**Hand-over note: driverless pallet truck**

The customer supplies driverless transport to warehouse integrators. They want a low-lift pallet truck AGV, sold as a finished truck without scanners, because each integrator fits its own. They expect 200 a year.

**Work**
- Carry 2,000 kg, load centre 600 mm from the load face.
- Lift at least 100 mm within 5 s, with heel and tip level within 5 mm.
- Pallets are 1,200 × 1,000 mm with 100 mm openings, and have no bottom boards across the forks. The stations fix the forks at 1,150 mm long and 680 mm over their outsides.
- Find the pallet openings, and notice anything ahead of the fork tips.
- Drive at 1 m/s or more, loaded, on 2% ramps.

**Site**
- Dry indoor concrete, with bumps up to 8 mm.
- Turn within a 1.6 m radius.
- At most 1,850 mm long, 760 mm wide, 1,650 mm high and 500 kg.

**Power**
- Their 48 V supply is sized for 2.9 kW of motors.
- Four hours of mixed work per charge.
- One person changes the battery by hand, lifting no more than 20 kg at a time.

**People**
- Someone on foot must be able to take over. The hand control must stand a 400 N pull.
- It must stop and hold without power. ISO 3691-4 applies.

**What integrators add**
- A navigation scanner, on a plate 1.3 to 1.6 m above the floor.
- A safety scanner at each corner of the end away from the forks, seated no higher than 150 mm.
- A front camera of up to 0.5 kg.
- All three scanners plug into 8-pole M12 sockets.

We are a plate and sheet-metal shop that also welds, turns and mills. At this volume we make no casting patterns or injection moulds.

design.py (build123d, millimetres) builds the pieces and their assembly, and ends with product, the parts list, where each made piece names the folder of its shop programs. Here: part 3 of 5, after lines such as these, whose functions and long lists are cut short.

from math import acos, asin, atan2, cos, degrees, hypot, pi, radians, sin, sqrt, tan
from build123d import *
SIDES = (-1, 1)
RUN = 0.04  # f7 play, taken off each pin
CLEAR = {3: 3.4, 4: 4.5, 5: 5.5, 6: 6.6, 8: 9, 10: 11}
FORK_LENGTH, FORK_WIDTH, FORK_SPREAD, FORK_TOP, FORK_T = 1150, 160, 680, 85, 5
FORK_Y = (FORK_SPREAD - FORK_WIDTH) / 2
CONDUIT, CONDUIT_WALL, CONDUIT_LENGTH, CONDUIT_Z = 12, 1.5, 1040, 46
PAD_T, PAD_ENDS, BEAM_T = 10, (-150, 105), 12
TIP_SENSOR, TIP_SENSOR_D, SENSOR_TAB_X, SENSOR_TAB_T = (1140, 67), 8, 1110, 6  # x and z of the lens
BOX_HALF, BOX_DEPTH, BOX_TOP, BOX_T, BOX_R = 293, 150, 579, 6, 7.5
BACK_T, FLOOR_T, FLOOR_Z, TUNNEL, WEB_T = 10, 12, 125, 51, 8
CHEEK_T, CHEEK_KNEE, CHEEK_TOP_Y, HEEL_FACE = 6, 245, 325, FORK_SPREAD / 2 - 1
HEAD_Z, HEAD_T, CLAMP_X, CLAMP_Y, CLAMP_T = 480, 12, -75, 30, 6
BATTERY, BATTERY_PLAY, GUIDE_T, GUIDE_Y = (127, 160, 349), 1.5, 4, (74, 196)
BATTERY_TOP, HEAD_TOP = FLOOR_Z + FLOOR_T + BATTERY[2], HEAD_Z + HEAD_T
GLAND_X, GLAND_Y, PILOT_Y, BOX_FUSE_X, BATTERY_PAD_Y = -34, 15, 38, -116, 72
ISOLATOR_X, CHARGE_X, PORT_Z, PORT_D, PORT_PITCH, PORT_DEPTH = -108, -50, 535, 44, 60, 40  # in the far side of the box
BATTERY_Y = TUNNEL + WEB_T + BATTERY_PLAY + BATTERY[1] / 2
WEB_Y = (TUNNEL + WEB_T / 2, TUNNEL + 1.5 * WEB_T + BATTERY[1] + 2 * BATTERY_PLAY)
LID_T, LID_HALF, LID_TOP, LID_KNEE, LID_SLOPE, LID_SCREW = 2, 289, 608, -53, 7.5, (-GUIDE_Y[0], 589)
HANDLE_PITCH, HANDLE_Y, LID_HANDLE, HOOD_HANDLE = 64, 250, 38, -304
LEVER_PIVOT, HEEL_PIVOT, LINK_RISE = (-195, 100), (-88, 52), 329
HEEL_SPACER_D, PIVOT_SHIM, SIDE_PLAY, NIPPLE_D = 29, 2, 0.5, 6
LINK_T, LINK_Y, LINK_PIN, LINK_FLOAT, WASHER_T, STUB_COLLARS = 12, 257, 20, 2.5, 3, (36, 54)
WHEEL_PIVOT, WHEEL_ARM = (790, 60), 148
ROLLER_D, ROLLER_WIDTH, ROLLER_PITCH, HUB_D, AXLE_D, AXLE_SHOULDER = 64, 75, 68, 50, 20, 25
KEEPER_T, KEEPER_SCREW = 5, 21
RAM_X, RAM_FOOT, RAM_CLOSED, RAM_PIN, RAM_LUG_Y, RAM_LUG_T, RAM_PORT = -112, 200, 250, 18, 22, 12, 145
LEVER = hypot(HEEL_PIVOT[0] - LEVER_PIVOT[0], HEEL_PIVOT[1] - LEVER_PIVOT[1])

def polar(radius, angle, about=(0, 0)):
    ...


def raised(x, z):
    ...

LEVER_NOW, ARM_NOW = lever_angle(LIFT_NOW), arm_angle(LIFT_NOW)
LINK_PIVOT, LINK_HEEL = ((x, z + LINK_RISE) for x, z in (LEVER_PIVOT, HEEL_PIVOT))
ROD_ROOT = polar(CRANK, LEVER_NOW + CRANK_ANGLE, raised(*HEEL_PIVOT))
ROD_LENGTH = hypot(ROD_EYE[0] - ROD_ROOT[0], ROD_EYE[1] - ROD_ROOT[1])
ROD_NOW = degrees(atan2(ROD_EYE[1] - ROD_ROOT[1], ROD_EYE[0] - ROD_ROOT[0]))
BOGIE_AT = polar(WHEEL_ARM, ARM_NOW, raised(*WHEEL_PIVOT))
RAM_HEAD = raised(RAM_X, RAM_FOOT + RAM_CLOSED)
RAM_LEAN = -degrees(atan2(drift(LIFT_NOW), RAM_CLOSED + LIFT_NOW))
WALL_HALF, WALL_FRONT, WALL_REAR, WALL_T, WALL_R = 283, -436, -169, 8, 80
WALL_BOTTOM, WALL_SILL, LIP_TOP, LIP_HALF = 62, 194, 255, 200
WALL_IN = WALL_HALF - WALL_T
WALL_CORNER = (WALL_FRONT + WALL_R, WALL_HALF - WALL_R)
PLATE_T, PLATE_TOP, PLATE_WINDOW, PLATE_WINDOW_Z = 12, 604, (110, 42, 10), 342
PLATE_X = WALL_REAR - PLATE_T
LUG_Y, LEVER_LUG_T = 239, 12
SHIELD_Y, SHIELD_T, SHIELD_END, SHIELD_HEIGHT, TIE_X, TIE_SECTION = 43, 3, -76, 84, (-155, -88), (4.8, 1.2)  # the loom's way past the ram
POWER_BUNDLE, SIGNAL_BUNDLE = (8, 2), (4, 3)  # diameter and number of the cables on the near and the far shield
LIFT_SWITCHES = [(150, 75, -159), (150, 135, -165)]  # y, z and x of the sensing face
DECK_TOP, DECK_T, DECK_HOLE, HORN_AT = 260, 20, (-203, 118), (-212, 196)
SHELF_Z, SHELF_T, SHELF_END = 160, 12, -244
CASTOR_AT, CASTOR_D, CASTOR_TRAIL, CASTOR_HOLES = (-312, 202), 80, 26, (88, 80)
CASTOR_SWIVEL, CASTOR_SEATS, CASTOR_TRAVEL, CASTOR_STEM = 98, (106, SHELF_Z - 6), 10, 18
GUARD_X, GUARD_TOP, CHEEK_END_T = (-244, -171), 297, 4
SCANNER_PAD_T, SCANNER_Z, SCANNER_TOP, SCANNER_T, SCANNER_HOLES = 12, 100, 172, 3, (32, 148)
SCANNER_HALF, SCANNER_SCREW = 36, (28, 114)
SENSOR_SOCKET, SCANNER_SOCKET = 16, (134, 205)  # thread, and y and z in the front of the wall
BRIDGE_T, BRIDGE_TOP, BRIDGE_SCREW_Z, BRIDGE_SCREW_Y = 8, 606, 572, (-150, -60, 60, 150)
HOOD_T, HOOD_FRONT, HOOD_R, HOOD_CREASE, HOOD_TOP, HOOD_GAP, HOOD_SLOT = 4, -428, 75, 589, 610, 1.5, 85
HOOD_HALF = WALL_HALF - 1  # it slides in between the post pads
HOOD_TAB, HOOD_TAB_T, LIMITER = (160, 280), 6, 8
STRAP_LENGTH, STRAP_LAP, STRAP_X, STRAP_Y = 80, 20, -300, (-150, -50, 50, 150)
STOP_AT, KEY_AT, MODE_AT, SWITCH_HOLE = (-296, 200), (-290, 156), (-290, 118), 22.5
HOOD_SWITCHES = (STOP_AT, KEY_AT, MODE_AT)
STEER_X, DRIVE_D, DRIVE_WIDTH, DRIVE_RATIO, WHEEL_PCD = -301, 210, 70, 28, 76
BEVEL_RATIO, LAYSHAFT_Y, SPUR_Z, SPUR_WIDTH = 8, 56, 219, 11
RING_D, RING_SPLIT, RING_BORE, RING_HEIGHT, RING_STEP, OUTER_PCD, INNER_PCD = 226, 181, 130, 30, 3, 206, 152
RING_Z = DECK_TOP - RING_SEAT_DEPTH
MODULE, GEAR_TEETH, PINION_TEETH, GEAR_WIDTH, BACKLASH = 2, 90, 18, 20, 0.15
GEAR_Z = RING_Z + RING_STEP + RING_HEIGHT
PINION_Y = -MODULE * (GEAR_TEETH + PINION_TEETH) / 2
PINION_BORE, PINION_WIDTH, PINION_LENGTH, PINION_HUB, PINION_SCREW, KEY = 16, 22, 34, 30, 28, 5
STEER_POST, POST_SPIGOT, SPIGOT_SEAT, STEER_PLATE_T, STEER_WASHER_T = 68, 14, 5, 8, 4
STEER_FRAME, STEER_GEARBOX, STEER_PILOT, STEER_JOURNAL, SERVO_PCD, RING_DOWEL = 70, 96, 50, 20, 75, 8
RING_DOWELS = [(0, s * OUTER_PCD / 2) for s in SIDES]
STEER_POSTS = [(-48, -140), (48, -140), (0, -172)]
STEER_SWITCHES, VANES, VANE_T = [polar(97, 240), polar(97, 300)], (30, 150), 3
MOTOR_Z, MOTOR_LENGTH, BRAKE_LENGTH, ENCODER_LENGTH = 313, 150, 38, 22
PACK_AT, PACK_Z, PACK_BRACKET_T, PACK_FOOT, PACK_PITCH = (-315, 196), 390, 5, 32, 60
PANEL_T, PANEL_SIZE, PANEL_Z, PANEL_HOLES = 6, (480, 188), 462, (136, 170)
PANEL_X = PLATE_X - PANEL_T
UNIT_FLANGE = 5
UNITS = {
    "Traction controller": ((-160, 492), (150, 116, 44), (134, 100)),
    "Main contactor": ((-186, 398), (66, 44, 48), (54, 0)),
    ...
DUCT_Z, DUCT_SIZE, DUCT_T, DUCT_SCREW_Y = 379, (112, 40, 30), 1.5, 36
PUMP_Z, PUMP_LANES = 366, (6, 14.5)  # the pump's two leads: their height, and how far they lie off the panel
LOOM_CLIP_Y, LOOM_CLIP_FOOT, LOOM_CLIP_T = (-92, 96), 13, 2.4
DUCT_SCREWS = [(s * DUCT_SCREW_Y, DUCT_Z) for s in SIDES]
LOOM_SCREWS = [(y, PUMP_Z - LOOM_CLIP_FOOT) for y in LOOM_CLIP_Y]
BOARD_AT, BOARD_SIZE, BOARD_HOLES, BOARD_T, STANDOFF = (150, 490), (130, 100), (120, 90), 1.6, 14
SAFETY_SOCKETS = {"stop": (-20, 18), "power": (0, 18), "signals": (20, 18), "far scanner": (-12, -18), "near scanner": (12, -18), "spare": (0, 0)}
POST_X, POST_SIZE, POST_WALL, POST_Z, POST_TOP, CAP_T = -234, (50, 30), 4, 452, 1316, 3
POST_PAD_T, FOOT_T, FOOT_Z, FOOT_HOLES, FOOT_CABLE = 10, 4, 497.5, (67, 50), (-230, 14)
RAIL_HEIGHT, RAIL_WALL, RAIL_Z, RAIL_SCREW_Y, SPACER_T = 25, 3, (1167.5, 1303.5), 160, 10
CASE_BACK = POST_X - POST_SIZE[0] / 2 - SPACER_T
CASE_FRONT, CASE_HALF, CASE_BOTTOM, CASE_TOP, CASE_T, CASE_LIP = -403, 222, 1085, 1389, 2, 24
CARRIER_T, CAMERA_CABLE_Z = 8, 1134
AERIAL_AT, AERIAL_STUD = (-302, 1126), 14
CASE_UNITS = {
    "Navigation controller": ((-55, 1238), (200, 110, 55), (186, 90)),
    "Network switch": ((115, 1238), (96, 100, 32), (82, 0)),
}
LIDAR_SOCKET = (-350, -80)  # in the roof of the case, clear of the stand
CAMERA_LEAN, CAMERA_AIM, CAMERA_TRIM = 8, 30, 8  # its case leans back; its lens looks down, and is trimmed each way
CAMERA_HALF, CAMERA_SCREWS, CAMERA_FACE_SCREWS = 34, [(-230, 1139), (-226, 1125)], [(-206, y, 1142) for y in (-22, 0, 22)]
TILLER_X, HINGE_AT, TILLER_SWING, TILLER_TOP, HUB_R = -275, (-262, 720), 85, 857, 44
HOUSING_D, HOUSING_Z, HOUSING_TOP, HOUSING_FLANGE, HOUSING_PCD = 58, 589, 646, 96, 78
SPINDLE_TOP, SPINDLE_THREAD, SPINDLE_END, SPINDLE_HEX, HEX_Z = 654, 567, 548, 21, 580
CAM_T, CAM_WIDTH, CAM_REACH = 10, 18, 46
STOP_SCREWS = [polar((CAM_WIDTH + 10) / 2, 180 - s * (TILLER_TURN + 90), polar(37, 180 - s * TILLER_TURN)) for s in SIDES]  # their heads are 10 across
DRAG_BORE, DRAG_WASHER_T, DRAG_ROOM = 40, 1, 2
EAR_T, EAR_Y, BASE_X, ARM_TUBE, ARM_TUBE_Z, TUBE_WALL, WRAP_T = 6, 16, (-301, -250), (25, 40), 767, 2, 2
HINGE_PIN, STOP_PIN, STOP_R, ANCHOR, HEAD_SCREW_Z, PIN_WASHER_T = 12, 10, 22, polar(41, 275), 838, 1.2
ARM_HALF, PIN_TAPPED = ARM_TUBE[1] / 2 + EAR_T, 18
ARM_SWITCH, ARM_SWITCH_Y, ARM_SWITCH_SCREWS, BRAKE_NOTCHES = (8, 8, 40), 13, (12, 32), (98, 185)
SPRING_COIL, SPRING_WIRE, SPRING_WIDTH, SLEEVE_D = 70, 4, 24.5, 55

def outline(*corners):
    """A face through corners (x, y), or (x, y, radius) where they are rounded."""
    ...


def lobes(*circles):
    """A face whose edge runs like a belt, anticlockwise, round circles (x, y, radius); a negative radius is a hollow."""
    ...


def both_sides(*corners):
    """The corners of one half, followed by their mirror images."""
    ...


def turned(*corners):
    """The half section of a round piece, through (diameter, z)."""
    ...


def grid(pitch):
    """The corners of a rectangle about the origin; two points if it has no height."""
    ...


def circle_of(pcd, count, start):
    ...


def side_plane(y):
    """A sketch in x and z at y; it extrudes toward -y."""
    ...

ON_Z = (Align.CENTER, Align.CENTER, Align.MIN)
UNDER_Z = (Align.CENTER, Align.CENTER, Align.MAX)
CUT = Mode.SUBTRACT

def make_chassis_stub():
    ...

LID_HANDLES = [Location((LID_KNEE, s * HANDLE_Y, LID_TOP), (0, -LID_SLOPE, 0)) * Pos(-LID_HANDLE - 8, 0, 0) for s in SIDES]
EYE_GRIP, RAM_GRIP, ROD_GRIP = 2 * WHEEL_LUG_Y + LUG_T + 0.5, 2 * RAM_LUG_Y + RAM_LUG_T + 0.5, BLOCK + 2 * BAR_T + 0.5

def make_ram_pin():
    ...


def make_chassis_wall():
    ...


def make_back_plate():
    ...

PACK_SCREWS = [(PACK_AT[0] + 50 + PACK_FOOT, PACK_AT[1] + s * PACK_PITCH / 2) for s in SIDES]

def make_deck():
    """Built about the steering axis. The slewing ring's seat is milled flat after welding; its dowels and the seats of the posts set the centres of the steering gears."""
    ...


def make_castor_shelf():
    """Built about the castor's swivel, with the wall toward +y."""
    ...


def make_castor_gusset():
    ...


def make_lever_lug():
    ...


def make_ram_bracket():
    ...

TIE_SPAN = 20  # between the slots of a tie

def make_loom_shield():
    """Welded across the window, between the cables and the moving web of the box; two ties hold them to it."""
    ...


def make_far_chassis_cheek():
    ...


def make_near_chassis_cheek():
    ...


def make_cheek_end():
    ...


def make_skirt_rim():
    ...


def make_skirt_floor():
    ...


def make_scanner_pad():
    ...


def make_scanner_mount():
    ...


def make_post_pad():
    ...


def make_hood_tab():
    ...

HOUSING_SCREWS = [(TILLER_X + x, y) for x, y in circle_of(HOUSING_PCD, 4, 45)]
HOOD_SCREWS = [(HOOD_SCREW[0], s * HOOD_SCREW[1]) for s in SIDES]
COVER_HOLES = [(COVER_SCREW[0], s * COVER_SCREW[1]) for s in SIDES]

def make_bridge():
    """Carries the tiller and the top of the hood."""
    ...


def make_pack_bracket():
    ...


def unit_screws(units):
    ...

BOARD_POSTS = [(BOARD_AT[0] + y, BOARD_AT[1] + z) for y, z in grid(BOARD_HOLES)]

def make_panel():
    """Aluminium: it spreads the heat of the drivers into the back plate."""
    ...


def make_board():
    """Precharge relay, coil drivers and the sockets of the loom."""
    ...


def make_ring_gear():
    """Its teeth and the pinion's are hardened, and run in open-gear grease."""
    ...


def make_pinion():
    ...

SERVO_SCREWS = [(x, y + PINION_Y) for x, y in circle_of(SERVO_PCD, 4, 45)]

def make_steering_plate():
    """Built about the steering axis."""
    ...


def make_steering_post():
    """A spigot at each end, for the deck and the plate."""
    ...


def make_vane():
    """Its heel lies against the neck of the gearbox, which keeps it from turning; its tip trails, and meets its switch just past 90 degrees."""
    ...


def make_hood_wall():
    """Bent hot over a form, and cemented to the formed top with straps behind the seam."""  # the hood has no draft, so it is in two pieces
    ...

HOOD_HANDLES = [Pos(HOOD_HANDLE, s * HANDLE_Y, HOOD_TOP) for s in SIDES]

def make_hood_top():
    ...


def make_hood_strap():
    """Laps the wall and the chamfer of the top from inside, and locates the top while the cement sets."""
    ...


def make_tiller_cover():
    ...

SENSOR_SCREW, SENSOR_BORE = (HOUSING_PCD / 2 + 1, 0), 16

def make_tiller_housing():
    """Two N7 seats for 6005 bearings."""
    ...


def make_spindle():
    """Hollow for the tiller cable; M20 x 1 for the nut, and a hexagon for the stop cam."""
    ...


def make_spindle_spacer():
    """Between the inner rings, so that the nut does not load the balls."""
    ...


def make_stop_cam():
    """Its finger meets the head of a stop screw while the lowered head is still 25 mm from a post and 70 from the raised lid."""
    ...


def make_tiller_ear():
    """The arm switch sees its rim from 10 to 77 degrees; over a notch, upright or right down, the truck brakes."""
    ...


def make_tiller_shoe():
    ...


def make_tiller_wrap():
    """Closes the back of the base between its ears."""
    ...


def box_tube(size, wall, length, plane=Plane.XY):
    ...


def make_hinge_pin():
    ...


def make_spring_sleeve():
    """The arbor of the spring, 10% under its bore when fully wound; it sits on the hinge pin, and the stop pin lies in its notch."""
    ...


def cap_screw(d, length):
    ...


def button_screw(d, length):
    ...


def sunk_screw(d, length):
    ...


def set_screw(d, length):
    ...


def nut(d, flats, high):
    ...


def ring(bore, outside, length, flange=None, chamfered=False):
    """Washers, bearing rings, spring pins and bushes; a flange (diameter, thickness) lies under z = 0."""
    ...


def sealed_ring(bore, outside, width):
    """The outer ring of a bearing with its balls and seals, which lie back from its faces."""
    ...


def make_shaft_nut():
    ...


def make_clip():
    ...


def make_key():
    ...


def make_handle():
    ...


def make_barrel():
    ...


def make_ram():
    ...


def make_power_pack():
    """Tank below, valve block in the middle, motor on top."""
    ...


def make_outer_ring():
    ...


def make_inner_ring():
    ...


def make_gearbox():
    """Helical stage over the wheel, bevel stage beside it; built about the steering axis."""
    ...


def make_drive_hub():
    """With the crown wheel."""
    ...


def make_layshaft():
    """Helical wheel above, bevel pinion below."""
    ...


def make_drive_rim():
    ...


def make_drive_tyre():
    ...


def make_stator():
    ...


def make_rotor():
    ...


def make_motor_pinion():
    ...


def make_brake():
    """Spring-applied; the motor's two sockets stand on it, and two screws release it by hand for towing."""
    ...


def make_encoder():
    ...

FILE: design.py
def make_steering_gearbox():
    with BuildPart() as gearbox:
        Box(STEER_FRAME, STEER_FRAME, 14, align=ON_Z)
        fillet(gearbox.edges().filter_by(Axis.Z), 4)
        Cylinder(STEER_FRAME / 2 - 1, 74, align=ON_Z)
        with Locations((0, 0, 74)):
            Box(60, 60, STEER_GEARBOX - 74, align=ON_Z)
        revolve(turned((0, -7), (STEER_PILOT - RUN - 1, -7), (STEER_PILOT - RUN, -6.5), (STEER_PILOT - RUN, 0), (0, 0)), Axis.Z)
        Cylinder(STEER_JOURNAL / 2 + 0.05, 80, mode=CUT)
        with Locations(*circle_of(SERVO_PCD, 4, 45)):
            Cylinder(2.5, 11, align=ON_Z, mode=CUT)
    return gearbox.part


STEER_PLATE_Z = DECK_TOP + STEER_POST
SERVO_Z = STEER_PLATE_Z + STEER_PLATE_T
PINION_Z = GEAR_Z + 1


def make_steering_shaft():
    """Built from the pinion's underside."""
    with BuildPart() as shaft:
        revolve(turned((0, 0), (PINION_BORE - 1, 0), (PINION_BORE - 0.02, 0.5), (PINION_BORE - 0.02, PINION_LENGTH), (STEER_JOURNAL, PINION_LENGTH),
                       (STEER_JOURNAL, SERVO_Z - PINION_Z + 39), (0, SERVO_Z - PINION_Z + 39)), Axis.Z)
        with Locations((PINION_BORE / 2 - 3, 0, PINION_LENGTH / 2)):
            add(make_key(), mode=CUT)
    return shaft.part


def make_servo():
    """Its socket looks out to the near side, where a hand reaches it."""
    with BuildPart() as servo:
        Box(60, 60, 76, align=ON_Z)
        chamfer(servo.edges().filter_by(Axis.Z), 7)
        Cylinder(27, 100, align=ON_Z)
        with Locations((0, -30, 56)):
            Box(36, 20, 16)
    return servo.part


STEM_HEAD = (138, 5)  # z and height


def make_castor_plate():
    """With the guide of the stem, whose head ends the travel both ways; built from the floor."""
    with BuildPart() as plate:
        with Locations((0, 0, CASTOR_SEATS[1])):
            Box(CASTOR_HOLES[0] + 20, CASTOR_HOLES[1] + 20, SHELF_Z - CASTOR_SEATS[1], align=ON_Z)
            fillet(plate.edges().filter_by(Axis.Z), 8)
            Cylinder(17, CASTOR_SEATS[1] - CASTOR_SEATS[0] - CASTOR_TRAVEL - 2, align=UNDER_Z)
        with Locations((0, 0, STEM_HEAD[0])):
            Box(CASTOR_STEM + 0.1, CASTOR_STEM + 0.1, 30, align=UNDER_Z, mode=CUT)
            Cylinder(14, STEM_HEAD[1] + CASTOR_TRAVEL, align=ON_Z, mode=CUT)
        with Locations((0, 0, SHELF_Z)), Locations(*grid(CASTOR_HOLES)):
            Hole(CLEAR[8] / 2)
    return plate.part


def make_castor_stem():
    """Slides in the plate; its foot is the spring's seat and the upper race of the swivel."""
    with BuildPart() as stem:
        revolve(turned((0, CASTOR_SWIVEL - 6), (16, CASTOR_SWIVEL - 6), (16, CASTOR_SWIVEL), (64, CASTOR_SWIVEL), (64, CASTOR_SEATS[0]), (0, CASTOR_SEATS[0])), Axis.Z)
        with Locations((0, 0, STEM_HEAD[0])):
            Box(CASTOR_STEM, CASTOR_STEM, STEM_HEAD[0] - CASTOR_SEATS[0], align=UNDER_Z)
            Cylinder(13.5, STEM_HEAD[1], align=ON_Z)
    return stem.part


def make_castor_spring():
    """Wire 6, coil 42, four turns and ground ends; 61.5 long when free: 600 N as fitted, 1050 N fully up."""
    return ring(36, 48, CASTOR_SEATS[1] - CASTOR_SEATS[0])


def make_castor_fork():
    """With its axle bolt; built from the floor."""
    top, axle = CASTOR_SWIVEL - 0.1, CASTOR_D / 2
    with BuildPart() as fork:
        with Locations((0, 0, top)):
            Cylinder(31, 10, align=UNDER_Z)
            Hole(8.05)
        for s in SIDES:
            with BuildSketch(side_plane(s * 28)):
                add(lobes((CASTOR_TRAIL, axle, 12), (18, top - 2, 0), (-18, top - 2, 0)))
            extrude(amount=2, both=True)
        with Locations(Location((CASTOR_TRAIL, 0, axle), (90, 0, 0))):
            Cylinder(5, 68)
    return fork.part


def make_castor_wheel():
    with BuildPart() as wheel:
        revolve(turned((10.1, -25), (CASTOR_D, -25, 3), (CASTOR_D, -2, 1), (56, -2), (56, 2), (CASTOR_D, 2, 1), (CASTOR_D, 25, 3), (10.1, 25)), Axis.Z)
    return wheel.part


TERMINALS = [(41, s * 50) for s in SIDES]


def make_battery():
    """Its rounded foot leads it in past the foam strips."""
    with BuildPart() as battery:
        Box(*BATTERY, align=ON_Z)
        fillet(battery.edges().filter_by(Axis.Z) + battery.edges().group_by(Axis.Z)[0], 6)
        with Locations(*[(x, y, BATTERY[2]) for x, y in TERMINALS]):
            Cylinder(10, 6, align=ON_Z)
            Cylinder(4, 18, align=ON_Z)
        with BuildSketch(Plane.YZ):  # the carrying handle
            with Locations((0, BATTERY[2])):
                RectangleRounded(108, 84, 14)
                RectangleRounded(92, 64, 8, mode=CUT)
        extrude(amount=10, both=True)
    return battery.part


def make_battery_pad():
    """Foam, 9 thick when free."""
    with BuildPart() as pad:
        Box(36, 20, HEAD_TOP - BATTERY_TOP, align=ON_Z)
    return pad.part


def make_bay_strip():
    """Foam, 2 thick when free: it takes up the play of a battery in its bay."""
    with BuildPart() as foam:
        Box(30, 260, BATTERY_PLAY, align=ON_Z)
    return foam.part


def port_unit():
    """A case that goes through the side of the box, on a flange with two screws."""
    with BuildPart() as unit:
        Box(PORT_D + 8, PORT_PITCH + 14, UNIT_FLANGE, align=ON_Z)
        fillet(unit.edges().filter_by(Axis.Z), 14)
        Cylinder(PORT_D / 2 - 0.5, PORT_DEPTH, align=UNDER_Z)
        with GridLocations(0, PORT_PITCH, 1, 2):
            Hole(CLEAR[5] / 2)
    return unit.part


def make_charge_socket():
    with BuildPart() as socket:
        add(port_unit())
        revolve(turned((0, UNIT_FLANGE), (40, UNIT_FLANGE), (40, 13), (44, 13), (44, 18, 3), (0, 18)), Axis.Z)
        with Locations((-22, 0, UNIT_FLANGE)):
            Box(7, 18, 12, align=ON_Z)
    return socket.part


def make_isolator():
    with BuildPart() as isolator:
        add(port_unit())
        Cylinder(20, 14, align=ON_Z)
        with BuildSketch(Plane.XY.offset(14)):
            SlotOverall(44, 12)
        extrude(amount=18)
        with Locations(*[(s * 10, -10, -PORT_DEPTH) for s in SIDES]):
            Cylinder(4, 10, align=UNDER_Z)
    return isolator.part


def make_gland(d, flats, bore):
    with BuildPart() as gland:
        add(nut(bore, flats, 6))
        revolve(turned((bore, -HEAD_T + 2), (d, -HEAD_T + 2), (d, 6), (flats - 1, 6), (flats - 1, 22, 3), (bore, 22)), Axis.Z)
    return gland.part


def make_conduit_end():
    bore = CONDUIT - 2 * CONDUIT_WALL
    with BuildPart() as end:
        Box(bore, bore, 10, align=UNDER_Z)
        Box(CONDUIT, CONDUIT, 1.5, align=ON_Z)
        Hole(3)
    return end.part


def make_window_trim():
    wide, high, radius = PLATE_WINDOW
    with BuildPart() as trim:
        for grow, depth in ((0, PLATE_T), (3, -2)):
            with BuildSketch(Plane.YZ):
                RectangleRounded(wide + 2 * grow, high + 2 * grow, radius + grow)
                RectangleRounded(wide - 4, high - 4, radius - 2, mode=CUT)
            extrude(amount=depth)
    return trim.part


DUCT_BARB = 0.5


def make_duct():
    """Takes every cable that crosses the panel behind the traction motor; the cover snaps over the beads of its walls."""
    (length, wide, deep), t = DUCT_SIZE, DUCT_T
    half, top = wide / 2 - t - DUCT_BARB, deep - t
    with BuildPart() as duct:
        with BuildSketch(Plane.YZ):
            add(outline(*both_sides((wide / 2, 0), (wide / 2, top - 8), (half, top - 6), (half, top - 3), (half + DUCT_BARB, top - 3), (half, top), (half - t, top),
                                    (half - t, top - 6.6), (wide / 2 - t, top - 8.6), (wide / 2 - t, t))))
        extrude(amount=length / 2, both=True)
        with GridLocations(2 * DUCT_SCREW_Y, 0, 2, 1):
            Hole(CLEAR[5] / 2)
    return duct.part


def make_duct_cover():
    (length, wide, deep), t = DUCT_SIZE, DUCT_T
    half, top = wide / 2 - t, deep - t
    with BuildPart() as cover:
        with BuildSketch(Plane.YZ):
            add(outline(*both_sides((half, top), (half, top - 3), (half - DUCT_BARB, top - 3), (half, top - 5), (half + t, top - 5), (half + t, deep, 1))))
        extrude(amount=length / 2, both=True)
    return cover.part


def make_loom_clip():
    """A lined P-clip for two 8 mm cables."""
    (low, high), band = PUMP_LANES, 2
    with BuildPart() as clip:
        with BuildSketch(Plane.YZ):
            Rectangle(LOOM_CLIP_FOOT + 6, LOOM_CLIP_T, align=(Align.MAX, Align.MIN))
            with Locations((0, (low + high) / 2)):
                SlotCenterToCenter(high - low, 8 + 2 * band, rotation=90)
                SlotCenterToCenter(high - low, 8, rotation=90, mode=CUT)
        extrude(amount=6, both=True)
        with Locations((0, -LOOM_CLIP_FOOT, 0)):
            Hole(CLEAR[5] / 2)
    return clip.part


def cable_tie(d, count):
    """Drawn tight round a shield, whose inner face is y = 0, and the cables that lie on it."""
    width, t = TIE_SECTION
    half, heap = TIE_SPAN / 2, d * count / 2
    loop = lambda grow: outline((SHIELD_T + grow, -half - grow), (SHIELD_T + grow, half + grow), (0, half + grow), (-d - grow, heap + grow, d / 2 + grow),
                                (-d - grow, -heap - grow, d / 2 + grow), (0, -half - grow))
    with BuildPart() as tie:
        with BuildSketch(Plane.YZ):
            add(loop(t))
            add(loop(0), mode=CUT)
        extrude(amount=width / 2, both=True)
        with Locations((0, -d / 2 - 1, heap + t / 2)):  # its head
            Box(7, 5, 6, align=ON_Z)
    return tie.part


PORT_OUT, PORT_REACH = 22, 8  # how far a socket in the side of a unit lies off the panel, and stands out


def electric_unit(name, studs=(), sockets=(), fins=0, ports=()):
    """A case on a screwed flange, with M6 power studs and keyed sockets on its face; ports are sockets in its sides."""
    _, (wide, high, deep), pitch = {**UNITS, **CASE_UNITS}[name]
    with BuildPart() as unit:
        Box(wide, high, UNIT_FLANGE, align=ON_Z)
        Box(pitch[0] - 14, high, deep, align=ON_Z)
        fillet(unit.edges().filter_by(Axis.Z), 3)
        with Locations(*grid(pitch)):
            Hole(CLEAR[5] / 2)
        if fins:
            with Locations((0, 12, deep)), GridLocations(8, 0, fins, 1):
                Box(4, high - 24, 10, mode=CUT)
        for x, y in studs:
            with Locations((x, y, deep)):
                Cylinder(3, 10, align=ON_Z)
        for x, y, length in sockets:
            with Locations((x, y, deep)):
                Box(length, 12, 8, align=ON_Z)
        for side, y in ports:
            with Locations((side * (pitch[0] - 14 + PORT_REACH) / 2, y, PORT_OUT)):
                Box(PORT_REACH, 16, 14)
    return unit.part


def make_fuse_block():
    """Two studs, each the feed of two blade fuses; the branches leave by the sockets in its outer side."""
    with BuildPart() as block:
        add(electric_unit("Fuse block", [(x, 18) for x, _ in grid((24, 0))], ports=[(1, s * 17) for s in SIDES]))
        with Locations((0, -12, UNITS["Fuse block"][1][2])), GridLocations(24, 14, 2, 2):
            Box(19, 5, 7, align=ON_Z)
    return block.part

def make_proximity_switch(reach=20, d=12, flats=17, tail=16):
    """Threaded d x 1; its nut bears at z = 0 and the sensing face is reach ahead."""
    with BuildPart() as switch:
        add(nut(d / 2, flats, 4))
        with Locations((0, 0, -reach)):
            Cylinder(d / 2, reach + tail, align=ON_Z)
    return switch.part


TIP_REACH = TIP_SENSOR[0] - SENSOR_TAB_X + SENSOR_TAB_T


def make_sensor_socket():
    """An M12 socket, closed by its blanking plug until the buyer's scanner or lidar is fitted."""
    with BuildPart() as socket:
        add(nut(8, 19, 3))
        revolve(turned((0, -12), (SENSOR_SOCKET, -12), (SENSOR_SOCKET, 0), (14, 0), (14, 7, 1), (0, 7)), Axis.Z)
    return socket.part


def make_horn():
    with BuildPart() as horn:
        revolve(turned((0, -30), (20, -30), (22, -27), (56, -27, 2), (56, -18, 2), (40, -16), (34, 0), (6, 0), (6, 12), (0, 12)), Axis.Z)
    return horn.part


def make_aerial():
    with BuildPart() as aerial:
        revolve(turned((0, -12), (AERIAL_STUD - 0.2, -12), (AERIAL_STUD - 0.2, 0), (40, 0), (38, 14, 5), (0, 14)), Axis.Z)
    return aerial.part


def make_stop_button():
    with BuildPart() as button:
        revolve(turned((0, -22), (22, -22), (22, 0), (30, 0), (30, 6), (18, 6), (18, 12), (38, 12, 1), (38, 20, 5), (0, 23)), Axis.Z)
    return button.part


def make_key_switch():
    with BuildPart() as switch:
        revolve(turned((0, -22), (22, -22), (22, 0), (29, 0), (27, 7), (0, 7)), Axis.Z)
        Box(3, 18, 22, align=ON_Z)
    return switch.part


def make_contact_block():
    """Screws onto the M22 neck of a panel switch."""
    with BuildPart() as block:
        Cylinder(15, 8, align=UNDER_Z)
        with Locations((0, 0, -8)):
            Box(30, 30, 26, align=UNDER_Z)
        Hole(11, 20)
    return block.part


def make_camera():
    """Its lens lies under a hood, and sees the pallet's pockets from 2 m beyond the tips until they are in."""
    top = RAIL_Z[0] - RAIL_HEIGHT / 2 - 8
    with BuildPart() as camera:
        with Locations((-223, 0, top)):
            Box(34, 2 * CAMERA_HALF, 31, align=UNDER_Z)
        hung = Location((-228, 0, top - 28), (0, -CAMERA_LEAN, 0))
        with Locations(hung):
            Box(24, 46, 51, align=UNDER_Z)
        fillet(camera.edges().filter_by(Axis.Y).group_by(Axis.Z)[0], 4)
        with Locations(hung * Location((2, 0, -37), (0, 90 + CAMERA_LEAN + CAMERA_AIM, 0))):  # the face of the lens
            Box(40, 40, 20, align=ON_Z, mode=CUT)
            CounterSinkHole(4, 6, 3, 90)
        with Locations(*[Plane(at, z_dir=(1, 0, 0)) for at in CAMERA_FACE_SCREWS]):
            Hole(1.5, 8)
        with Locations(*[Plane((x, s * CAMERA_HALF, z), z_dir=(0, s, 0)) for x, z in CAMERA_SCREWS for s in SIDES]):
            Hole(2, 8)
    return camera.part


SENSOR_Z, COLLAR_Z = SPINDLE_END + 7 - HOUSING_Z, SPINDLE_END + 3


def make_angle_sensor():
    """Hollow shaft; its arm is screwed under the housing."""
    with BuildPart() as sensor:
        with Locations((0, 0, SENSOR_Z)):
            add(ring(22.2, 50, 10))
            with Locations((33, 0, 0)):
                Box(24, 12, 10, align=ON_Z)
        with Locations(SENSOR_SCREW):
            Box(10, 12, -SENSOR_Z, align=UNDER_Z)
            Hole(CLEAR[4] / 2)
    return sensor.part


def make_sensor_hub():
    """Its collar takes an M3 set screw."""
    with BuildPart() as hub:
        revolve(turned((SENSOR_BORE, -3), (28, -3), (28, 3), (22, 3), (22, 14), (SENSOR_BORE, 14)), Axis.Z)
        with BuildSketch(Plane.XZ):
            Circle(1.5)
        extrude(amount=14, mode=CUT)
    return hub.part


def make_arm_switch():
    """Its face is at z = 0."""
    with BuildPart() as switch:
        Box(*ARM_SWITCH, align=ON_Z)
        chamfer(switch.edges().filter_by(Axis.Z), 1)
        with Locations(*[Location((0, 0, z), (0, 90, 0)) for z in ARM_SWITCH_SCREWS]):
            Hole(1.5)
    return switch.part


def make_drag_spring():
    """Drawn at its free height, 0.3 into the washer that it rubs on: 110 N, and 0.7 N m of drag."""
    bore, outside, t, high = DRAG_BORE + 0.5, 54.5, 0.6, 1.3
    with BuildPart() as spring:
        revolve(turned((bore, -t), (outside, -high), (outside, t - high), (bore, 0)), Axis.Z)
    return spring.part


# The legs of the tiller spring, from the coil to the tip, and their y: one lies on the back wall of the arm's tube, the other on the anchor
ARM_LEG, BASE_LEG = ARM_TUBE[0] / 2 - TUBE_WALL - SPRING_WIRE / 2, degrees(atan2(ANCHOR[1], ANCHOR[0]) - asin((3 + SPRING_WIRE / 2) / hypot(*ANCHOR)))
SPRING_LEGS = [((ARM_LEG, sqrt(SPRING_COIL ** 2 / 4 - ARM_LEG ** 2)), (ARM_LEG, 62), -10), (polar(SPRING_COIL / 2, BASE_LEG), polar(48, BASE_LEG), 10)]


def make_tiller_spring():
    """Five close turns, 41 N mm a degree: 2 N m with the arm upright, 5.5 N m and 930 MPa with it down."""
    with BuildPart() as spring:
        with Locations(Location((0, SPRING_WIDTH / 2, 0), (90, 0, 0))):
            add(ring(SPRING_COIL - SPRING_WIRE - 0.2, SPRING_COIL + SPRING_WIRE + 0.2, SPRING_WIDTH))
        for start, tip, y in SPRING_LEGS:
            along = Vector(tip[0] - start[0], 0, tip[1] - start[1])
            with Locations(Plane((start[0], y, start[1]), z_dir=along)):
                Cylinder(SPRING_WIRE / 2, along.length, align=ON_Z)
    return spring.part


# Tiller head, built from the top of the arm. Rows of its body: z, x of back and face, half width
HEAD_BODY = [(0, -24, 20, 28), (25, -32, 22, 28), (60, -40, 23, 28), (100, -42, 23, 28), (135, -42, 20, 28), (166, -36, 12, 27)]
# Rows of a wing: y, x of back and face, bottom, top
HEAD_WING = [(26, -36, 14, 14, 112), (42, -37, 6, 18, 97), (65, -38, -3, 24, 84), (92, -39, -13, 34, 70), (114, -38, -24, 46, 56)]
HEAD_GRIP = [(26, -28.5, 126), (62, -29, 127), (96, -31, 125), (121, -33, 108), (128, -34, 80), (116, -33, 50), (88, -29, 31), (52, -25, 22), (24, -22, 19)]
WING_KEYS = [(-6, 75, 60), (-10.5, 87, 54)]  # on the far wing
WING_FACE = (-0.37, 0.93, 0), (0.93, 0.37, 0)  # along it and out of it
THUMB_AT, THUMB_R, GRIP_D = (-8, 133), 21, 20


def head_body():
    with BuildPart() as body:
        for z, back, face, half in HEAD_BODY:
            with BuildSketch(Plane.XY.offset(z)):
                with Locations(((back + face) / 2, 0)):
                    RectangleRounded(face - back, 2 * half, 7)
        loft()
    return body.part


def head_wing(side):
    with BuildPart() as wing:
        for y, back, face, bottom, top in HEAD_WING:
            with BuildSketch(side_plane(side * y)):
                with Locations(((back + face) / 2, (bottom + top) / 2)):
                    RectangleRounded(face - back, top - bottom, min(face - back, top - bottom) * 0.3)
        loft()
    return wing.part


def make_tiller_head():
    with BuildPart() as head:
        add(head_body())
        for s in SIDES:
            add(head_wing(s))
        for at in WING_KEYS:
            with BuildSketch(Plane(at, *WING_FACE).offset(2)):
                Ellipse(4, 7, rotation=-20)
            extrude(amount=-7)
        add(box_tube((ARM_TUBE[0] - 4.4, ARM_TUBE[1] - 4.4), 2, -30))
        with Locations(*[(0, s * 13, HEAD_SCREW_Z - TILLER_TOP) for s in SIDES]):
            Box(12, 8, 14)
        with Locations(Location((0, 0, HEAD_SCREW_Z - TILLER_TOP), (90, 0, 0))):
            Hole(2.5)
    return head.part


def make_far_grip():
    with BuildPart() as grip:
        with BuildLine() as path:
            Spline(*[(x, y, z) for y, x, z in HEAD_GRIP], tangents=[(0, 1, 0), (0, -1, 0)])
        with BuildSketch(Plane(path.line @ 0, z_dir=(0, 1, 0))):
            Circle(GRIP_D / 2)
        sweep(path=path.line)
        add(head_wing(1), mode=CUT)
        Box(200, 2 * HEAD_BODY[1][3], 400, mode=CUT)
    return grip.part


def make_near_grip():
    return mirror(make_far_grip(), Plane.XZ)


def make_far_throttle():
    x, z = THUMB_AT
    with BuildPart() as throttle:
        for y, radius in ((HEAD_BODY[1][3], THUMB_R - 3), (40, THUMB_R - 4), (50, THUMB_R - 11)):
            with BuildSketch(side_plane(y)):
                with Locations((x + 8, z)):
                    Ellipse(radius, radius * 1.35)
        loft()
        for y, reach in ((34, 16), (52, 22), (68, 10)):  # the thumb paddle
            with BuildSketch(side_plane(y)):
                with Locations((x - 2, z + 14 + (y - 34) / 6)):
                    Ellipse(reach, 4)
        loft()
    return throttle.part


def make_near_throttle():
    return mirror(make_far_throttle(), Plane.XZ)


def make_belly_button():
    z, back, face, half = HEAD_BODY[-1]
    with BuildPart() as button:
        for rise, inset in ((0, -3), (6, -1), (12, 6), (16, 16)):
            with BuildSketch(Plane.XY.offset(z + rise)):
                with Locations(((back + face) / 2 - 4, 0)):
                    RectangleRounded(face - back + 4 - 2 * inset, 2 * (half + 2 - inset), 9)
        loft()
    return button.part


def make_horn_pad():
    with BuildPart() as pad:
        with BuildSketch(Plane.YZ.offset(26)):
            with Locations((0, 107)):
                RectangleRounded(48, 32, 4)
        extrude(amount=-6)
        add(head_body(), mode=CUT)
    return pad.part


def make_far_lift_button():
    with BuildPart() as button:
        with BuildSketch(Plane((2.5, 58, 68), *WING_FACE)):
            Ellipse(7, 12, rotation=-20)
        extrude(amount=-9)
        add(head_wing(1), mode=CUT)
    return button.part


def make_near_lift_button():
    return mirror(make_far_lift_button(), Plane.XZ)


# Placing

def swung(at, y=0, angle=0):
    """At (x, z) and y, turned anticlockwise as seen from -y."""
    return Location((at[0], y, at[1]), (0, -angle, 0))


def facing(at, way):
    """At a point, with z along way; x stays level."""
    return Location(Plane(at, (0, way[0], 0) if abs(way[0]) == 1 else (1, 0, 0), way))


def across(y, side):
    """On the y axis, with z toward that side and y upward."""
    return Location(Plane((0, y, 0), (-side, 0, 0), (0, side, 0)))


def half_turn(side):
    return Rot(0, 0, 90 - 90 * side)


UP, DOWN, FRONT, REAR, NEAR, FAR = (0, 0, 1), (0, 0, -1), (-1, 0, 0), (1, 0, 0), (0, -1, 0), (0, 1, 0)
LOAD = swung(raised(0, 0))
FORKS = [LOAD * Pos(0, s * FORK_Y, 0) for s in SIDES]
PIVOT_PADS = [fork * swung(WHEEL_PIVOT, s * (FORK_WIDTH / 2 - FORK_T - PAD_T / 2)) for fork in FORKS for s in SIDES]
LEVERS = [swung(LEVER_PIVOT, s * FORK_Y, LEVER_NOW) for s in SIDES]
KEEPERS = [pivot * across(s * (face + KEEPER_T), s) for pivot, face in ((swung(LEVER_PIVOT), FORK_SPREAD / 2), (LOAD * swung(HEEL_PIVOT, 0, 90), HEEL_FACE)) for s in SIDES]
LINKS = [swung(LINK_PIVOT, s * LINK_Y, LEVER_NOW) for s in SIDES]
RODS = [swung(ROD_ROOT, s * FORK_Y, ROD_NOW) for s in SIDES]
ARMS = [swung(raised(*WHEEL_PIVOT), s * FORK_Y, ARM_NOW) for s in SIDES]
EYE_PINS = [rod * Pos(ROD_LENGTH, 0, 0) * across(0.25 - EYE_GRIP / 2, 1) for rod in RODS]
BOGIES = [swung(BOGIE_AT, s * FORK_Y) for s in SIDES]
ROLLERS = [bogie * Pos(s * ROLLER_PITCH / 2, 0, 0) for bogie in BOGIES for s in SIDES]
RAM_ENDS = [swung((RAM_X, RAM_FOOT)), swung(RAM_HEAD)]
STEER = Pos(STEER_X, 0, 0)
DRIVE_AXLE = Pos(STEER_X, 0, DRIVE_D / 2) * across(0, -1)
PINION_TURN = 180 + 180 / PINION_TEETH
PINION = Location((STEER_X, PINION_Y, PINION_Z), (0, 0, PINION_TURN))
CASTORS = [Pos(CASTOR_AT[0], s * CASTOR_AT[1], 0) for s in SIDES]
CORNERS = [Location((WALL_CORNER[0], s * WALL_CORNER[1], 0), (0, 0, s * 135)) * Pos(WALL_R, 0, 0) for s in SIDES]
SCANNER_FIXINGS = [corner * Pos(SCANNER_PAD_T, 0, 0) * swung(SCANNER_SCREW) * across(s * SCANNER_HALF, s) for corner in CORNERS for s in SIDES]
TILLER = Pos(TILLER_X, 0, 0)
HINGE = swung(HINGE_AT)
HEAD = Pos(HINGE_AT[0], 0, TILLER_TOP)
TILLER_FIXINGS = [HINGE * swung(at) * across(s * ARM_HALF, s) for s in SIDES for at in ((0, 0), (-STOP_R, 0))]
STUB_ENDS = [link * Pos(x, 0, 0) * across(-s * (LINK_T / 2 + play), -s) for s, link in zip(SIDES, LINKS) for x, play in ((0, SIDE_PLAY), (LEVER, LINK_FLOAT))]
ROD_AHEAD, ROD_UP, ROD_BACK, ROD_DOWN = ((x, 0, z) for x, z in circle_of(2, 4, ROD_NOW))
LID_UP, LID_DOWN = ((x, 0, z) for x, z in circle_of(2, 2, 90 + LID_SLOPE))
HOOD_FIXINGS = [Pos(x, y, HOOD_TOP) for x, y in HOOD_SCREWS + COVER_HOLES] + [facing((HOOD_FRONT, s * HOOD_TAB[0], HOOD_TAB[1]), FRONT) for s in SIDES]
HOOD_STRAPS = [*[Pos(HOOD_FRONT + HOOD_T, y, 0) for y in STRAP_Y], *[Location((STRAP_X, s * (HOOD_HALF - HOOD_T), 0), (0, 0, -s * 90)) for s in SIDES]]
BAY_STRIPS = [*[(-45, s * (y + t * WEB_T / 2), (0, s * t, 0)) for s in SIDES for y, t in zip(WEB_Y, (1, -1))],
              *[(-BOX_T - GUIDE_T, s * y, FRONT) for s in SIDES for y in GUIDE_Y], *[(BACK_T - BOX_DEPTH, s * BATTERY_Y, REAR) for s in SIDES]]
on_panel = lambda at, out=0: facing((PANEL_X - out, *at), FRONT)
in_case = lambda at, out=0: facing((CASE_BACK - CASE_T - CARRIER_T - out, *at), FRONT)


if __name__ == "__main__":
    def copies(shape, *places):
        return [place * shape for place in places]

    here = Location()
    assembly = Compound(children=[
        # Drive chassis
        here * make_chassis_wall(),  # Chassis wall-1
        Pos(PLATE_X, 0, 0) * make_back_plate(),  # Back plate-1
        Pos(STEER_X, 0, DECK_TOP) * make_deck(),  # Deck-1
        *copies(make_castor_shelf(), *[castor * Pos(0, 0, SHELF_Z + SHELF_T / 2) * Rot(90 - 90 * s, 0, 0) for s, castor in zip(SIDES, CASTORS)]),  # Castor shelf
        *copies(make_castor_gusset(), *[Pos(SHELF_END - 10, s * WALL_IN, SHELF_Z + SHELF_T) * half_turn(s) for s in SIDES]),  # Castor gusset
        *copies(make_lever_lug(), *[swung(LEVER_PIVOT, s * LUG_Y) for s in SIDES]),  # Lever lug
        *copies(make_ram_bracket(), *[swung((RAM_X, RAM_FOOT), s * RAM_LUG_Y) for s in SIDES]),  # Ram bracket
        *copies(make_loom_shield(), *[Pos(0, s * (SHIELD_Y + SHIELD_T / 2), PLATE_WINDOW_Z) for s in SIDES]),  # Loom shield
        *copies(make_chassis_stub(), *[swung(LINK_PIVOT) * across(s * WALL_IN, -s) for s in SIDES]),  # Chassis stub
        here * make_near_chassis_cheek(),  # Near chassis cheek-1
        here * make_far_chassis_cheek(),  # Far chassis cheek-1
        *copies(make_cheek_end(), *[Pos(x, 0, 0) * half_turn(s) for s in SIDES for x in (GUARD_X[0] + CHEEK_END_T / 2, GUARD_X[1] - CHEEK_END_T / 2)]),  # Cheek end
        Pos(0, 0, WALL_BOTTOM) * make_skirt_floor(),  # Skirt floor-1
        Pos(0, 0, WALL_BOTTOM) * make_skirt_rim(),  # Skirt rim-1
        *copies(make_scanner_pad(), *CORNERS),  # Scanner pad
        *copies(make_post_pad(), *[Pos(POST_X, s * (WALL_HALF + POST_PAD_T / 2), FOOT_Z) for s in SIDES]),  # Post pad
        *copies(make_hood_tab(), *[Pos(HOOD_FRONT + HOOD_T, s * HOOD_TAB[0], 0) for s in SIDES]),  # Hood tab
        *copies(make_scanner_mount(), *[corner * Pos(SCANNER_PAD_T, 0, 0) for corner in CORNERS]),  # Scanner mount
        *copies(button_screw(6, 12), *[corner * facing((SCANNER_PAD_T + SCANNER_T, s * SCANNER_HOLES[0] / 2, SCANNER_HOLES[1]), REAR) for corner in CORNERS for s in SIDES]),  # Mount screw
        *copies(button_screw(4, 8), *SCANNER_FIXINGS),  # Scanner screw
        *copies(nut(4, 7, 3.2), *[place * facing((0, 0, -SCANNER_T), DOWN) for place in SCANNER_FIXINGS]),  # Scanner nut
        *copies(make_castor_plate(), *CASTORS),  # Castor plate
        *copies(make_castor_stem(), *CASTORS),  # Castor stem
        *copies(make_castor_spring(), *[castor * Pos(0, 0, CASTOR_SEATS[0]) for castor in CASTORS]),  # Castor spring
        *copies(make_castor_fork(), *CASTORS),  # Castor fork
        *copies(make_castor_wheel(), *[castor * Pos(CASTOR_TRAIL, 0, CASTOR_D / 2) * across(0, 1) for castor in CASTORS]),  # Castor wheel
        *copies(cap_screw(8, 16), *[castor * facing((x, y, CASTOR_SEATS[1]), DOWN) for castor in CASTORS for x, y in grid(CASTOR_HOLES)]),  # Castor screw
        facing((PLATE_X, *LIFT_SWITCHES[0][:2]), FRONT) * make_proximity_switch(LIFT_SWITCHES[0][2] - PLATE_X),  # Bottom switch-1
        facing((PLATE_X, *LIFT_SWITCHES[1][:2]), FRONT) * make_proximity_switch(LIFT_SWITCHES[1][2] - PLATE_X),  # Top switch-1

        # Traction and steering
        STEER * Pos(0, 0, RING_Z) * make_outer_ring(),  # Slewing outer ring-1
        STEER * Pos(0, 0, RING_Z + RING_STEP) * make_inner_ring(),  # Slewing inner ring-1
        *copies(ring(0, RING_DOWEL, 28), *[STEER * Pos(x, y, RING_Z - 14) for x, y in RING_DOWELS]),  # Ring dowel
        *copies(cap_screw(10, 45), *[STEER * Pos(x, y, RING_Z + RING_HEIGHT) for x, y in circle_of(OUTER_PCD, 8, 22.5)]),  # Ring screw
        STEER * make_gearbox(),  # Drive gearbox-1
        DRIVE_AXLE * make_drive_hub(),  # Drive hub-1
        STEER * Pos(0, LAYSHAFT_Y, 0) * make_layshaft(),  # Layshaft-1
        STEER * make_motor_pinion(),  # Motor pinion-1
        STEER * Pos(0, 0, MOTOR_Z) * make_stator(),  # Traction stator-1
        STEER * Pos(0, 0, MOTOR_Z) * make_rotor(),  # Traction rotor-1
        STEER * Pos(0, 0, MOTOR_Z + MOTOR_LENGTH) * make_brake(),  # Brake-1
        STEER * Pos(0, 0, MOTOR_Z + MOTOR_LENGTH + BRAKE_LENGTH) * make_encoder(),  # Encoder-1
        DRIVE_AXLE * make_drive_rim(),  # Drive rim-1
        DRIVE_AXLE * make_drive_tyre(),  # Drive tyre-1
        *copies(cap_screw(10, 25), *[DRIVE_AXLE * Pos(x, y, -2) for x, y in circle_of(WHEEL_PCD, 5, 90)]),  # Wheel screw
        STEER * Pos(0, 0, GEAR_Z) * make_ring_gear(),  # Ring gear-1
        *copies(make_vane(), *[STEER * Pos(0, 0, GEAR_Z + GEAR_WIDTH + VANE_T / 2) * Rot(0, 0, angle) * Rot(90 - 90 * s, 0, 0) for s, angle in zip(SIDES, VANES)]),  # Vane
        *copies(cap_screw(10, 65), *[STEER * Pos(*polar(INNER_PCD / 2, a), GEAR_Z + GEAR_WIDTH + VANE_T * (a in VANES)) for a in range(30, 360, 60)]),  # Gear screw
        *copies(make_steering_post(), *[STEER * Pos(x, y, DECK_TOP + STEER_POST / 2) for x, y in STEER_POSTS]),  # Steering post
        STEER * Pos(0, 0, STEER_PLATE_Z) * make_steering_plate(),  # Steering plate-1
        *copies(ring(8.4, 21, STEER_WASHER_T), *[STEER * Pos(x, y, SERVO_Z) for x, y in STEER_POSTS]),  # Steering washer
        *copies(cap_screw(8, 100), *[STEER * Pos(x, y, SERVO_Z + STEER_WASHER_T) for x, y in STEER_POSTS]),  # Steering screw
        STEER * Pos(0, PINION_Y, SERVO_Z) * make_steering_gearbox(),  # Steering gearbox-1
        STEER * Pos(0, PINION_Y, SERVO_Z + STEER_GEARBOX) * make_servo(),  # Steering servo-1
        PINION * make_steering_shaft(),  # Steering shaft-1
        PINION * Pos(PINION_BORE / 2 - 3, 0, PINION_LENGTH / 2) * make_key(),  # Key-1
        PINION * make_pinion(),  # Pinion-1
        PINION * facing((0, -PINION_BORE / 2 - 5.99, PINION_SCREW), NEAR) * set_screw(5, 6),  # Pinion screw-1
        *copies(sunk_screw(5, 16), *[STEER * facing((x, y, STEER_PLATE_Z), DOWN) for x, y in SERVO_SCREWS]),  # Servo screw
        *copies(make_proximity_switch(), *[STEER * Pos(x, y, SERVO_Z) for x, y in STEER_SWITCHES]),  # Steering switch

        # Hydraulics
        swung((RAM_X, RAM_FOOT), 0, RAM_LEAN) * make_barrel(),  # Barrel-1
        swung(RAM_HEAD, 0, RAM_LEAN) * make_ram(),  # Ram-1
        *copies(make_ram_pin(), *[end * across(0.25 - RAM_GRIP / 2, 1) for end in RAM_ENDS]),  # Ram pin
        *copies(make_clip(), *[end * across(0.25 + RAM_GRIP / 2, 1) * half_turn(-s) for s, end in zip(SIDES, RAM_ENDS)]),  # Ram clip
        Pos(*PACK_AT, PACK_Z) * make_power_pack(),  # Power pack-1
        Pos(PACK_AT[0] + 50, PACK_AT[1], DECK_TOP) * make_pack_bracket(),  # Pack bracket-1
        *copies(cap_screw(8, 16), *[facing((PACK_AT[0] + 50 + PACK_BRACKET_T, y, PACK_Z), REAR) for _, y in PACK_SCREWS]),  # Pack screw
        *copies(cap_screw(8, 16), *[Pos(x, y, DECK_TOP + PACK_BRACKET_T) for x, y in PACK_SCREWS]),  # Bracket screw

        # Electrics
        Pos(PLATE_X, 0, 0) * make_panel(),  # Panel-1
        *copies(cap_screw(6, 16), *[on_panel((y, PANEL_Z + z)) for y, z in grid(PANEL_HOLES)]),  # Panel screw
        on_panel(UNITS["Traction controller"][0]) * electric_unit("Traction controller", [(38, -42), (-12, -42), (0, 42), (-22, 42), (-44, 42)], [(-44, y, 24) for y in (-4, -24)]),  # Traction controller-1
        *copies(electric_unit("Main contactor", grid((24, 0)), [(0, 15, 12)]), on_panel(UNITS["Main contactor"][0]), on_panel(UNITS["Pump contactor"][0])),  # Contactor
        *copies(electric_unit("Fuse", grid((32, 0))), on_panel(UNITS["Fuse"][0]), LOAD * Pos(BOX_FUSE_X, 0, HEAD_TOP) * Rot(0, 0, 90)),  # Fuse
        on_panel(UNITS["Fuse block"][0]) * make_fuse_block(),  # Fuse block-1
        on_panel(UNITS["Converter"][0]) * electric_unit("Converter", fins=9, ports=[(s, -18) for s in SIDES]),  # Converter-1
        on_panel(UNITS["Steering driver"][0]) * electric_unit("Steering driver", fins=9, ports=[(1, -20), (1, 20), (-1, 20)]),  # Steering driver-1
        on_panel(UNITS["Safety controller"][0]) * electric_unit("Safety controller", (), [(x, y, 14) for x, y in SAFETY_SOCKETS.values()]),  # Safety controller-1
        Pos(*HORN_AT, DECK_TOP - DECK_T) * make_horn(),  # Horn-1
        *copies(make_sensor_socket(), *[facing((WALL_FRONT, s * SCANNER_SOCKET[0], SCANNER_SOCKET[1]), FRONT) for s in SIDES], Pos(*LIDAR_SOCKET, CASE_TOP)),  # Sensor socket
        facing((*LIDAR_SOCKET, CASE_TOP - CASE_T), DOWN) * nut(SENSOR_SOCKET, 24, 8),  # Socket nut-1
        *copies(cap_screw(5, 10), *[on_panel(at, UNIT_FLANGE) for at in unit_screws(UNITS)]),  # Unit screw
        Pos(PLATE_X, 0, PLATE_WINDOW_Z) * make_window_trim(),  # Window trim-1
        on_panel((0, DUCT_Z)) * make_duct(),  # Duct-1
        on_panel((0, DUCT_Z)) * make_duct_cover(),  # Duct cover-1
        *copies(button_screw(5, 6), *[on_panel(at, DUCT_T) for at in DUCT_SCREWS]),  # Duct screw
        *copies(make_loom_clip(), *[on_panel((y, PUMP_Z)) for y in LOOM_CLIP_Y]),  # Loom clip
        *copies(button_screw(5, 8), *[on_panel(at, LOOM_CLIP_T) for at in LOOM_SCREWS]),  # Loom screw
        *copies(cable_tie(*POWER_BUNDLE), *[Pos(x, -SHIELD_Y, PLATE_WINDOW_Z) * half_turn(-1) for x in TIE_X]),  # Power tie
        *copies(cable_tie(*SIGNAL_BUNDLE), *[Pos(x, SHIELD_Y, PLATE_WINDOW_Z) for x in TIE_X]),  # Signal tie
        *copies(ring(3, 4.2, STANDOFF), *[on_panel(at, -PANEL_T) for at in BOARD_POSTS]),  # Standoff
        on_panel(BOARD_AT, STANDOFF - PANEL_T) * make_board(),  # Interface board-1
        *copies(button_screw(3, 6), *[on_panel(at, STANDOFF - PANEL_T + BOARD_T) for at in BOARD_POSTS]),  # Board screw

        # Hood
        here * make_bridge(),  # Bridge-1
        *copies(cap_screw(8, 16), *[facing((PLATE_X - BRIDGE_T, y, BRIDGE_SCREW_Z), FRONT) for y in BRIDGE_SCREW_Y]),  # Bridge screw
        here * make_hood_wall(),  # Hood wall-1

        here * make_hood_top(),  # Hood top-1
        *copies(make_hood_strap(), *HOOD_STRAPS),  # Hood strap
        Pos(0, 0, BRIDGE_TOP) * make_tiller_cover(),  # Tiller cover-1
        *copies(ring(6.4, LIMITER, HOOD_T, (14, 1)), *[place * Rot(180, 0, 0) for place in HOOD_FIXINGS]),  # Limiter
        *copies(button_screw(6, 12), *[place * Pos(0, 0, 1) for place in HOOD_FIXINGS]),  # Hood screw
        *copies(make_handle(), *HOOD_HANDLES, *[LOAD * place for place in LID_HANDLES]),  # Handle
        *copies(button_screw(4, 10), *[place * facing((x, y, -HOOD_T), DOWN) for place in HOOD_HANDLES for x, y in grid((HANDLE_PITCH, 0))]),  # Hood handle screw
        Pos(*STOP_AT, HOOD_TOP) * make_stop_button(),  # Stop button-1
        Pos(*KEY_AT, HOOD_TOP) * make_key_switch(),  # Key switch-1
        Pos(*MODE_AT, HOOD_TOP) * make_key_switch(),  # Mode selector-1
        *copies(make_contact_block(), *[Pos(x, y, HOOD_TOP - HOOD_T) for x, y in HOOD_SWITCHES]),  # Contact block

        # Tiller
        TILLER * Pos(0, 0, HOUSING_Z) * make_tiller_housing(),  # Tiller housing-1
        *copies(sunk_screw(6, 16), *[facing((x, y, HOUSING_Z), DOWN) for x, y in HOUSING_SCREWS]),  # Housing screw
        *copies(cap_screw(6, 16), *[TILLER * facing((*at, HOUSING_Z), DOWN) for at in STOP_SCREWS]),  # Stop screw
        *copies(sealed_ring(32.2, 47, 12), *[TILLER * Pos(0, 0, z) for z in (HOUSING_Z, HOUSING_TOP - 12)]),  # Tiller outer ring
        *copies(ring(25, 32, 12, chamfered=True), *[TILLER * Pos(0, 0, z) for z in (HOUSING_Z, HOUSING_TOP - 12)]),  # Tiller inner ring
        TILLER * Pos(0, 0, HOUSING_TOP) * ring(DRAG_BORE + 0.4, HOUSING_D - 2, DRAG_WASHER_T),  # Drag washer-1
        TILLER * Pos(0, 0, HOUSING_TOP + DRAG_ROOM) * make_drag_spring(),  # Drag spring-1
        TILLER * make_spindle(),  # Spindle-1
        TILLER * Pos(0, 0, HOUSING_Z + 12) * make_spindle_spacer(),  # Spindle spacer-1
        TILLER * Pos(0, 0, HOUSING_Z - 1) * ring(25.1, 35, 1),  # Spindle shim-1
        TILLER * Pos(0, 0, HOUSING_Z - 1 - CAM_T) * make_stop_cam(),  # Stop cam-1
        TILLER * Pos(0, 0, HOUSING_Z - 1 - CAM_T) * make_shaft_nut(),  # Spindle nut-1
        TILLER * Pos(0, 0, HOUSING_Z) * make_angle_sensor(),  # Angle sensor-1
        TILLER * Pos(0, 0, COLLAR_Z) * make_sensor_hub(),  # Sensor hub-1
        TILLER * facing((0, -(SENSOR_BORE - RUN) / 2 - 5.99, COLLAR_Z), NEAR) * set_screw(3, 6),  # Collar screw-1
        TILLER * facing((*SENSOR_SCREW, HOUSING_Z + SENSOR_Z), DOWN) * cap_screw(4, 40),  # Sensor screw-1
        *copies(make_tiller_ear(), *[HINGE * Pos(0, s * EAR_Y, 0) for s in SIDES]),  # Tiller ear
        *copies(ring(HINGE_PIN, HINGE_PIN + 2, EAR_T), *[HINGE * across(s * EAR_Y - EAR_T / 2, 1) for s in SIDES]),  # Ear bush
        *copies(make_tiller_shoe(), *[HINGE * Pos(0, s * (EAR_Y + EAR_T), 0) for s in SIDES]),  # Tiller shoe
        HINGE * make_tiller_wrap(),  # Tiller wrap-1
        HINGE * swung(ANCHOR) * across(-18, 1) * ring(0, 6, 36),  # Spring anchor-1
        HINGE * make_tiller_spring(),  # Tiller spring-1
        HINGE * across(0, 1) * make_spring_sleeve(),  # Spring sleeve-1
        TILLER * Pos(0, 0, SPINDLE_END) * ring(7, 10, 10, (13, 1)),  # Spindle grommet-1
        HINGE * across(0, 1) * make_hinge_pin(),  # Hinge pin-1
